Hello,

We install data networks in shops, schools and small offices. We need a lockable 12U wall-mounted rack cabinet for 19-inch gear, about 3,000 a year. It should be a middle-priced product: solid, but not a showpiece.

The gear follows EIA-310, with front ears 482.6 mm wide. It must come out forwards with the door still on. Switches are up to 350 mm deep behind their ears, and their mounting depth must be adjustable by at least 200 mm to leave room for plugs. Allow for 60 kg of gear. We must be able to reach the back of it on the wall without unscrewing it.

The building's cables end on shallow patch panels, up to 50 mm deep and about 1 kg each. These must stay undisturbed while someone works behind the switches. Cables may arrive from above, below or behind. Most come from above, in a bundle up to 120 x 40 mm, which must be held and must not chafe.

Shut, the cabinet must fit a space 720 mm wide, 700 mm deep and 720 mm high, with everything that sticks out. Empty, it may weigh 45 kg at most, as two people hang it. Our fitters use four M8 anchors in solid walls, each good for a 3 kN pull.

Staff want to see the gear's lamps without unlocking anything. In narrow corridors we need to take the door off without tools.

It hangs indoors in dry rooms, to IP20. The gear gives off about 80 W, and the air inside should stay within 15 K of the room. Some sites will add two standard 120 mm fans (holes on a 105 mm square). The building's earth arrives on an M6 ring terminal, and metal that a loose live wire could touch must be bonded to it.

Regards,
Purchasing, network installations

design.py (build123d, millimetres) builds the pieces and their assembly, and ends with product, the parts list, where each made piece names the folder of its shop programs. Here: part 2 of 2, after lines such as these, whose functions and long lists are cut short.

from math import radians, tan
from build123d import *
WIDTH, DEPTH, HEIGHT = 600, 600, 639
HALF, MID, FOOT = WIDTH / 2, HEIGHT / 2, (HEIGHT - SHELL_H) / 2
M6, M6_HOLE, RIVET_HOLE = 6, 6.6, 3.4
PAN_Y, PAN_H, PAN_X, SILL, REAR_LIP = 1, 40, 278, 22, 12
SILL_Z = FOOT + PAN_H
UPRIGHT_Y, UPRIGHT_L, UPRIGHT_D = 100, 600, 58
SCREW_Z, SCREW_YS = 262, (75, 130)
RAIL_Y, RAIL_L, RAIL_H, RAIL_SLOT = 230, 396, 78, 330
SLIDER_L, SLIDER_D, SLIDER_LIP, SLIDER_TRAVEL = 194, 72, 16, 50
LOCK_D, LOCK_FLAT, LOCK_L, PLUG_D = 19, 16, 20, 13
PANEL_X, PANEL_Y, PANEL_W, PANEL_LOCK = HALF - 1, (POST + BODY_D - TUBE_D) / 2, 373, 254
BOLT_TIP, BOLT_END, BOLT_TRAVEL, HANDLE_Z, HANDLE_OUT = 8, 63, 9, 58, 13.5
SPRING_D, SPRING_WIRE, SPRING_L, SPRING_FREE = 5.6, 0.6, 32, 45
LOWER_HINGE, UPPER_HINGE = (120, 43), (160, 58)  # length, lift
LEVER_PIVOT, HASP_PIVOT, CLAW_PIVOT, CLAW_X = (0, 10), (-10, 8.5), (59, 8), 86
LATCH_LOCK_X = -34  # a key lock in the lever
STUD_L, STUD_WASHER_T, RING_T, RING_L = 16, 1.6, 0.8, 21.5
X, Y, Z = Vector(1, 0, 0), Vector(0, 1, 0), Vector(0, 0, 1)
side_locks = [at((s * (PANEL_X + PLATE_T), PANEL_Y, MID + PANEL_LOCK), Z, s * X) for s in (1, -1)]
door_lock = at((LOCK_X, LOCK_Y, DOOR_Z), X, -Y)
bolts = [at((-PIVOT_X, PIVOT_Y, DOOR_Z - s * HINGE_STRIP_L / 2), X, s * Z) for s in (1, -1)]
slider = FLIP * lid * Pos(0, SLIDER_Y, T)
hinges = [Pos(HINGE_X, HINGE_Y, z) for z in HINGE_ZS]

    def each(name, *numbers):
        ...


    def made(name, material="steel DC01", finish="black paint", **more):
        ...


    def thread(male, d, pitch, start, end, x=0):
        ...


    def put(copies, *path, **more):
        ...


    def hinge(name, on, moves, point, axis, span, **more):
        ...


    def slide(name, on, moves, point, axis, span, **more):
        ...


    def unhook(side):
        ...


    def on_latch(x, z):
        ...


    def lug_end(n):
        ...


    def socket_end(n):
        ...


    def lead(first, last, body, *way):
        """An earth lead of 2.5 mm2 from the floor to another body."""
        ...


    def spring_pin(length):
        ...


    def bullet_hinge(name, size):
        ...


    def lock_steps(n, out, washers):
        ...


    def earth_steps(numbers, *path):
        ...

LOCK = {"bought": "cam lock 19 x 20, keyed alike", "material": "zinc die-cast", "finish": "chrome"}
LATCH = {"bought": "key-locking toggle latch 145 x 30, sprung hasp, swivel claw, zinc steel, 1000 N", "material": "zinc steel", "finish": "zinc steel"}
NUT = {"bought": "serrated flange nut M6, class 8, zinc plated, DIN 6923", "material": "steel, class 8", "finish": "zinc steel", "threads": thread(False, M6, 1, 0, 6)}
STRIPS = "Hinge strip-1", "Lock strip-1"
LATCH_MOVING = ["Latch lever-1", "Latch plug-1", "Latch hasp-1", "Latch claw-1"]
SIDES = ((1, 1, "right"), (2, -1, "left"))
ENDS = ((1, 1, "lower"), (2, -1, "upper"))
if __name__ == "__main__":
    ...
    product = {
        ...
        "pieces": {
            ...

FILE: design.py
            **made("Lock plate", "ABS", "black plastic"),
            **made("Pivot bolt", "free-cutting steel 11SMnPb30", "zinc steel"), **made("Bolt spring", "stainless steel 304", "stainless steel"),
            **bullet_hinge("Lower", "20 x 120, 170 kg a pair"), **bullet_hinge("Upper", "20 x 160"),
            "Pane": {"bought": "tempered safety glass 4 mm, grey tint, ground edges, drilled and cut out for the lock", "material": "glass", "finish": "clear"},
            "Glazing bed": {"bought": "polyurethane glazing adhesive, on primed glass and bare aluminium", "material": "polyurethane rubber", "finish": "black rubber"},
            "Glazing screw": {"bought": "ISO7380 M3x6", "finish": "blackened steel"},
            "Glazing sleeve": {"bought": "round spacer M3 x 4, bore 3.2, outside 6, nylon", "material": "PA6", "finish": "white plastic"},
            "Lock barrel": {**LOCK, "threads": thread(True, LOCK_D, 1, 0, -LOCK_L)},
            "Lock plug": {**LOCK, "threads": thread(False, 4, 0.7, -22, -14.7)},
            "Lock cam": {"bought": "cam 50, offset 4, for cam lock 19", "material": "zinc steel", "finish": "zinc steel"},
            "Lock nut": {"bought": "panel nut M19 x 1 for cam lock 19", "material": "zinc steel", "finish": "zinc steel", "threads": thread(False, LOCK_D, 1, 0, -3)},
            "Lock washer": {"bought": "nylon washer 19.2 x 23 x 1", "material": "PA6", "finish": "white plastic"},
            "Lock bush": {"bought": "nylon shoulder bush for cam lock 19 in 4 mm glass", "material": "PA6", "finish": "white plastic"},
            "Cam screw": {"bought": "ISO7380 M4x6"},
            "Key": {"bought": "key for cam lock 19", "material": "brass, nickel-plated", "finish": "nickel"},
            "Latch base": LATCH, "Latch lever": LATCH, "Latch plug": LATCH, "Latch hasp": LATCH, "Latch claw": LATCH,
            "Latch keeper": {"bought": "hooked catch plate for toggle latch, 34 wide, black zinc steel, 1000 N", "material": "zinc steel", "finish": "blackened steel"},
            "Rivet": {"bought": "steel blind rivet 3.2 x 8, dome, zinc steel, grip 3 to 5", "material": "mild steel", "finish": "zinc steel", "set": True},
            "Screw": {"bought": "ISO7380 M6x12", "finish": "blackened steel"}, "Door stud": {"bought": "STUD M6x12", "finish": "black paint"},
            "Earth washer": {"bought": "ISO7089 M8"},  # it lies round the stud's flange and seats the lug
            "Wide washer": {"bought": "large or penny washer ISO7093 M6, 18 x 1.6, zinc steel", "material": "mild steel", "finish": "zinc steel"},
            "Earth nut": NUT, "Slider nut": NUT,
            "Weld stud": {"bought": "weld stud M6 x 16, ISO 13918 PT, steel 4.8, copper plated", "material": "mild steel S235",
                          "finish": "copper plated steel", "threads": thread(True, M6, 1, 2, STUD_L)},
            "Ring terminal": {"bought": "insulated ring lug M6 for 2.5 mm2", "material": "copper, tinned", "finish": "tin"},
            "Earth tab": {"bought": "weld-on earth tab 6.3 x 0.8, for stud welding, steel, copper plated", "material": "mild steel S235", "finish": "copper plated steel"},
            "Earth socket": {"bought": "insulated push-on receptacle 6.3 for 2.5 mm2, with detent", "material": "brass, tinned", "finish": "blue plastic"},
            "Tube plug": {"bought": "ribbed insert for tube 40 x 30 x 2", "material": "polyethylene", "finish": "black plastic"},
            "Pivot bush": {"bought": "solid rivet bush 6 x 8 x 4, flange 12, brass", "material": "brass C260", "finish": "nickel", "set": True},
            "Bolt handle": spring_pin(16), "Seat pin": spring_pin(10), "Stop pin": spring_pin(4),
            "Door buffer": {"bought": "FOOT 12x6"}, "Body buffer": {"bought": "FOOT 12x6"},
        },
        "bodies": {
            "wall": ["Wall shell-1"],
            "body": ["Bottom pan-1", "Top pan-1", "Hinge post-1", "Latch post-1", "Pilot tongue-1", "Door strike-1", "Latch keeper-1", "Key-1",
                     "Lower hinge socket-1", "Upper hinge socket-1", "Earth tab-3", "Earth socket-3", *each("Hinge leaf", 3, 4),
                     *[copy for name in ("Front post", "Pivot bush", "Door buffer", "Rivet") for copy in each(name, 1, 2)],
                     *[copy for name in ("Depth rail", "Post cap", "Tube plug") for copy in each(name, 1, 2, 3, 4)],
                     *[copy for name in ("Weld stud", "Earth washer", "Ring terminal", "Earth nut") for copy in each(name, 1, 2, 3, 4, 5)]],
            "door": ["Pane-1", *STRIPS, "Lock barrel-1", "Lock washer-1", "Lock bush-1", "Lock nut-1", "Door stud-1", "Ring terminal-9", "Earth nut-9",
                     *[copy for name in ("Glazing bed", "Bolt spring", "Stop pin", "Seat pin") for copy in each(name, 1, 2)],
                     *[copy for name in ("Glazing screw", "Glazing sleeve") for copy in each(name, 1, 2, 3, 4)]],
            **{f"{end} bolt": [f"Pivot bolt-{n}", f"Bolt handle-{n}"] for n, s, end in ENDS},
            **{f"{lock} cam": [f"Lock plug-{n}", f"Lock cam-{n}", f"Cam screw-{n}"] for n, lock in enumerate(("door", "right", "left"), 1)},
            **{f"{side} panel": [f"Side panel-{n}", f"Panel hook-{n}", f"Lock plate-{n}", f"Lock barrel-{n + 1}", f"Lock nut-{n + 1}",
                                 f"Earth tab-{n}", f"Earth socket-{n}"] for n, s, side in SIDES},
            "uprights": [*each("Upright", 1, 2), *each("Upright lug", 1, 2, 3, 4), *each("Clamp plate", 1, 2, 3, 4), *each("Screw", *range(1, 11)),
                         *each("Ring terminal", 7, 8), *each("Earth nut", 7, 8)],
            "slider": ["Cable slider-1", "Slider edge-1"], **{name: [copy] for name, copy in zip(("lever", "latch plug", "hasp", "claw"), LATCH_MOVING)},
        },

        "joins": [
            # Spot welds on the thin laps, stud welds, and MIG seams at the posts, hinges, keyhole plates and the lids' rear edges
            *[[copy, "Wall shell-1", "weld"] for name in ("Wall lid", "Shallow rail", "Hinge leaf") for copy in each(name, 1, 2)],
            *[[f"Keyhole plate-{n}", other, "weld"] for n in (1, 2, 3, 4) for other in ("Wall shell-1", f"Wall lid-{(n + 1) // 2}")],
            *[[f"{end} hinge {half}-1", f"Hinge leaf-{n}", "weld"] for end, half, n in (("Lower", "pin", 1), ("Upper", "pin", 2), ("Lower", "socket", 3), ("Upper", "socket", 4))],
            *[[copy, "Hinge post-1", "weld"] for copy in each("Hinge leaf", 3, 4)], ["Pilot tongue-1", "Latch post-1", "weld"],
            *[[post, pan, "weld"] for post in ("Front post-1", "Front post-2", "Hinge post-1", "Latch post-1") for pan in ("Bottom pan-1", "Top pan-1")],
            *[[f"Depth rail-{n}", other, "weld"] for n, pan, front, rear in ((1, "Bottom", 1, "Latch"), (2, "Bottom", 2, "Hinge"), (3, "Top", 2, "Hinge"), (4, "Top", 1, "Latch"))
              for other in (f"{pan} pan-1", f"Front post-{front}", f"{rear} post-1")],
            ["Door strike-1", "Front post-1", "weld"], *[[f"Panel hook-{n}", f"Side panel-{n}", "weld"] for n in (1, 2)],
            *[[f"Upright lug-{n}", f"Upright-{(n + 1) // 2}", "weld"] for n in (1, 2, 3, 4)],
            *[[f"Weld stud-{n}", sheet, "weld"] for n, sheet in enumerate(["Bottom pan-1"] * 5 + each("Wall lid", 1, 1, 2, 2), 1)],
            *[[f"Earth tab-{n}", sheet, "weld"] for n, sheet in enumerate([*each("Side panel", 1, 2), "Bottom pan-1"], 1)],
            *[[f"Earth socket-{n}", f"Earth tab-{n}", "press"] for n in (1, 2, 3)],
            *[[f"Post cap-{n}", f"Front post-{post}", "snap"] for n, post in enumerate((1, 2, 2, 1), 1)],
            *[[f"Tube plug-{n}", f"{post} post-1", "press"] for n, post in enumerate(("Latch", "Hinge", "Hinge", "Latch"), 1)],
            ["Pivot bush-1", "Bottom pan-1", "stake"], ["Pivot bush-2", "Top pan-1", "stake"],
            *[[f"Bolt handle-{n}", f"Pivot bolt-{n}", "press"] for n in (1, 2)],
            *[[copy, "Hinge strip-1", "press"] for copy in (*each("Stop pin", 1, 2), *each("Seat pin", 1, 2), "Door stud-1")],
            *[[f"Glazing bed-{n}", other, "glue"] for n, strip in enumerate(STRIPS, 1) for other in ("Pane-1", strip)],
            *[[f"Door buffer-{n}", "Door strike-1", "glue"] for n in (1, 2)],
            *[[f"Body buffer-{n}", "Wall shell-1", "glue"] for n in (1, 2)],
            ["Slider edge-1", "Cable slider-1", "glue"], ["Slider edge-2", "Wall shell-1", "glue"],
            ["Key-1", "Bottom pan-1", "rests"],
        ],

        "joints": [
            hinge("latch", "wall", "lever", on_latch(*LEVER_PIVOT), -Z, [0, 90], after={"latch lock": 90}),
            hinge("latch lock", "lever", "latch plug", on_latch(LATCH_LOCK_X, 0), X, [0, 90]),
            hinge("hasp", "lever", "hasp", on_latch(*HASP_PIVOT), Z, [0, 115]),
            hinge("claw", "hasp", "claw", on_latch(*CLAW_PIVOT), Z, [0, 45], after={"latch lock": 90, "latch": 90, "hasp": 81}),
            hinge("swing", "wall", "body", hinges[0].position, -Z, [0, 110], after={"latch lock": 90, "latch": 90, "claw": 45}, lifts_off=True),  # the building's wall ends the swing
            hinge("door", "body", "door", bolts[0].position, -Z, [0, 120]),
            hinge("door lock", "door", "door cam", door_lock.position, Y, [0, 90]),
            *[slide(f"{end} bolt", "door", f"{end} bolt", bolts[n - 1].position, s * Z, [0, BOLT_TRAVEL], after={"door": 90}) for n, s, end in ENDS],
            # The door and the panels come right away only when their earth leads are unplugged
            *[slide(f"{side} panel", "body", f"{side} panel", (s * PAN_X, PANEL_Y, SILL_Z), unhook(s), [0, 550], after={f"{side} lock": 90}, comes_out=True, holds_by="hand") for n, s, side in SIDES],
            *[hinge(f"{side} lock", f"{side} panel", f"{side} cam", side_locks[n - 1].position, s * X, [0, 90]) for n, s, side in SIDES],
            slide("uprights", "body", "uprights", (0, SCREW_YS[0], MID), Y, [RAIL_Y - RAIL_SLOT / 2 - SCREW_YS[0], RAIL_Y + RAIL_SLOT / 2 - SCREW_YS[1]],
                  holds_by=["Clamp plate-1", "Depth rail-1"]),
            slide("slider", "wall", "slider", slider.position, -Y, [0, SLIDER_TRAVEL], holds_by=["Wide washer-1", "Cable slider-1"]),
        ],
        "stops": [{"joint": "door", "at": 0, "between": ["Lock strip-1", "Door buffer-1"]}, {"joint": "door", "at": 120, "between": ["Hinge strip-1", "Front post-2"]},
                  {"joint": "swing", "at": 0, "between": ["Latch post-1", "Body buffer-1"]}],
        "followers": [{"joint": "hasp", "between": ["Latch hasp-1", "Latch base-1"], "toward": -1}],  # the latch's own spring keeps the hasp on its base
        "springs": [{"copy": f"Bolt spring-{n}", "from": [f"{end} bolt", list((bolts[n - 1] * Pos(Z=BOLT_END)).position)],
                     "to": ["door", list((bolts[n - 1] * Pos(Z=BOLT_END + SPRING_L)).position)]} for n, s, end in ENDS],
        "cables": [
            # The door's lead runs down its channel and leaves under the lowest unit; the panels' pass outside the ears' way
            lead(socket_end(3), lug_end(9), "door", ["body", [-222, 45, 48], -X], ["body", [-234, 26, 48], -Y], ["door", [-234, 10, 62], Z], ["door", [-234, 10, 125], Z]),
            *[lead(lug_end(n), socket_end(n), f"{side} panel", ["body", [s * 247, 65, 40], Z], ["body", [s * 249, 65, 140], Z], ["body", [s * 258, 65, 140], -Z]) for n, s, side in SIDES],
            # The uprights' leads have a loop for their travel, the wall section's one for the swing
            *[lead(lug_end(n + 2), lug_end(n + 6), "uprights", ["body", [s * 220, 290, 10], Y], ["body", [s * 234, 260, 14], -Y], ["uprights", [s * 246, 150, 30], Z - Y]) for n, s, side in SIDES],
            lead(lug_end(5), lug_end(6), "wall", ["body", [-235, 425, 62], Y], ["wall", [-245, 490, 35], Y - Z], ["wall", [-262, 555, 15], Y], ["wall", [-215, 582, 12], X]),
        ],
        "order": [
            put("Wall shell-1", Z), put("Shallow rail-1", -X * 100, -Y * 200), put("Shallow rail-2", X * 100, -Y * 200),
            put(each("Keyhole plate", 1, 2), -Z * 100), put(each("Keyhole plate", 3, 4), Z * 100),
            {"group": "lower lid", "steps": [put("Wall lid-1", Z), put(each("Weld stud", 6, 7), Z * 30)]}, put("@lower lid", -Z * 40),
            {"group": "upper lid", "steps": [put("Wall lid-2", Z), put(each("Weld stud", 8, 9), -Z * 30)]}, put("@upper lid", Z * 40),
            put(each("Hinge leaf", 1, 2), -X * 30), put(["Lower hinge pin-1", "Upper hinge pin-1"], -X * 30), put(["Lower hinge ring-1", "Upper hinge ring-1"], Z * 65, -X * 30),
            put(each("Body buffer", 1, 2), -Y * 20), *earth_steps([6], Z * 40, -Y * 200), *[put(copy, Z * 40, -Y * 200) for copy in ("Earth washer-7", "Wide washer-3", "Earth nut-10")],
            {"group": "slider", "steps": [put("Cable slider-1", Z), put("Slider edge-1", Y * 20)]},
            *[put(copies, -Z * 80, -Y * 200) for copies in ("Slider edge-2", "@slider", each("Wide washer", 1, 2), each("Slider nut", 1, 2))],
            put(["Latch base-1", *LATCH_MOVING], X * 40),
            put(each("Rivet", 3, 4), X * 30, aside={copy: [0, 0, 60] for copy in LATCH_MOVING}),  # set with the latch folded open
            {"group": "body", "steps": [
                put("Bottom pan-1", Z), put([*each("Weld stud", 1, 2, 3, 4, 5), "Earth tab-3"], Z * 60), put(each("Depth rail", 1, 2), Z * 60),
                put(["Front post-1", "Latch post-1"], X * 60), put(["Front post-2", "Hinge post-1"], -X * 60), put("Door strike-1", -X * 30, -Y * 60),
                {"group": "roof", "steps": [put("Top pan-1", Z), put(each("Depth rail", 3, 4), -Z * 60)]}, put("@roof", Z * 120),
                put(each("Hinge leaf", 3, 4), -X * 30), put(["Lower hinge socket-1", "Upper hinge socket-1"], -X * 30), put("Pilot tongue-1", Y * 30),
                put(each("Post cap", 1, 2) + each("Tube plug", 1, 2), -Z * 30), put(each("Post cap", 3, 4) + each("Tube plug", 3, 4), Z * 30),
                put("Pivot bush-1", Z * 20, -Y * 40), put("Pivot bush-2", -Z * 20, -Y * 40), put(each("Door buffer", 1, 2), -Y * 50),
                *earth_steps([1, 2, 3, 4, 5], Z * 80, -Y * 400), put("Earth socket-3", Z * 80, -Y * 200),
                *[step for n, s, side in SIDES for step in (
                    {"group": f"{side} upright", "steps": [put(f"Upright-{n}", Z), put(each("Upright lug", 2 * n - 1, 2 * n), s * X * 20), put(f"Screw-{n + 8}", s * X * 20),
                                                           put(f"Ring terminal-{n + 6}", -s * X * 40), put(f"Earth nut-{n + 6}", -s * X * 40)]},
                    put(f"@{side} upright", -s * X * 60, Z * 30, Y * 450, turn={"at": [0, UPRIGHT_Y + UPRIGHT_D, MID - UPRIGHT_L / 2], "axis": [-1, 0, 0], "angle": 40}),
                    put(each("Clamp plate", 2 * n - 1, 2 * n), s * X * 60), put(each("Screw", *range(4 * n - 3, 4 * n + 1)), -s * X * 100, -Y * 200))],
                *[step for n, s, side in SIDES for step in (
                    {"group": f"{side} panel", "steps": [put(f"Side panel-{n}", Z), put([f"Panel hook-{n}", f"Earth tab-{n}"], -s * X * 40), put(f"Earth socket-{n}", -s * X * 40),
                                                         *lock_steps(n + 1, s * X, [f"Lock plate-{n}"])]},
                    put(f"@{side} panel", unhook(s) * 100),
                    *[put(f"{name}-{n + 1}", -s * X * 8, -Z * 100, -s * X * 100, Y * 400) for name in ("Lock cam", "Cam screw")])],
                put("Key-1", Z * 80, -Y * 200)]},
            {"group": "hinge strip", "steps": [
                put("Hinge strip-1", Z), put("Door stud-1", -Y * 20), put(each("Seat pin", 1, 2), -X * 20),
                *[step for n, s, end in ENDS for step in (
                    {"group": f"{end} bolt", "steps": [put(f"Pivot bolt-{n}", Z), put(f"Bolt handle-{n}", X * 20)]},
                    put(f"Bolt spring-{n}", -s * Z * 110), put(f"@{end} bolt", -s * Z * 80), put(f"Stop pin-{n}", -X * 20))],
                put("Ring terminal-9", Y * 40), put("Earth nut-9", Y * 40)]},
            {"group": "front", "steps": [
                put("Pane-1", Z), *lock_steps(1, -Y, ["Lock washer-1", "Lock bush-1"]), put("Lock cam-1", Y * 40), put("Cam screw-1", Y * 40),
                put(each("Glazing sleeve", 1, 2, 3, 4), Y * 20), {"put": each("Glazing bed", 1, 2), "in_place": "poured"},
                put("@hinge strip", -X * 30), put("Lock strip-1", X * 30), put(each("Glazing screw", 1, 2, 3, 4), Y * 20),
                # Door and body come together with both bolts drawn back
                put("@body", Y * 80, aside={f"{name}-{n}": [0, 0, s * BOLT_TRAVEL] for n, s, end in ENDS for name in ("Pivot bolt", "Bolt handle")})]},
            # The body is lowered on its greased pins half open; the keeper is set to the shut latch
            put("@front", Z * 65, -Y * 100, turn={"at": list(hinges[0].position), "axis": [0, 0, -1], "angle": 45}),
            put("Latch keeper-1", Z * 40, X * 30), put(each("Rivet", 1, 2), X * 30),
        ],
        "show": [{"move": {"door": 118}, "seconds": 1.1}, {"move": {"door": 0}, "seconds": 0.9}, {"move": {"door lock": 90, "latch lock": 90}, "seconds": 0.4},
                 {"move": {"latch": 90}, "seconds": 0.5}, {"move": {"claw": 45}, "seconds": 0.3}, {"move": {"swing": 90}, "seconds": 1.2}, {"move": {"swing": 0}, "seconds": 1},
                 {"move": {"claw": 0}, "seconds": 0.2}, {"move": {"latch": 0}, "seconds": 0.4}, {"move": {"latch lock": 0}, "seconds": 0.3}],
        "carries": [{"on": each("Upright", 1, 2), "newtons": 590}],
        "stands": False, "mounted": ["Wall shell-1"],  # by the installer's four M8 steel anchors, each good for a pull of 3 kN in a solid wall
        "spec": {"size": [WIDTH, DEPTH, HEIGHT], "rated_kg": 60, "ip": 20, "air": {"in": [0, -1, 0], "watts": 20, "rise": 15},
                 # A hand on the door at its stop, and the loaded body on its hinges: the upper one swung open and shut, the lower one with all the weight
                 "loads": [{"joint": "door", "newtons": 60},
                           *[{"on": f"{end} hinge pin-1", "newtons": newtons, "way": way, "at": list((hinges[n] * Pos(Z=size[1] / 2)).position)}
                             for end, n, size, newtons, way in (("Upper", 1, UPPER_HINGE, 650, [0, -1, 0]), ("Upper", 1, UPPER_HINGE, 650, [0.82, -0.57, 0]),
                                                                ("Lower", 0, LOWER_HINGE, 1060, [-0.5, 0.35, -0.79]))]],
                 "mates": [["Upright-1", "rack 19 posts"], ["Shallow rail-1", "rack 19 posts"], ["Top pan-1", "fan 120 seat"]]},
    }
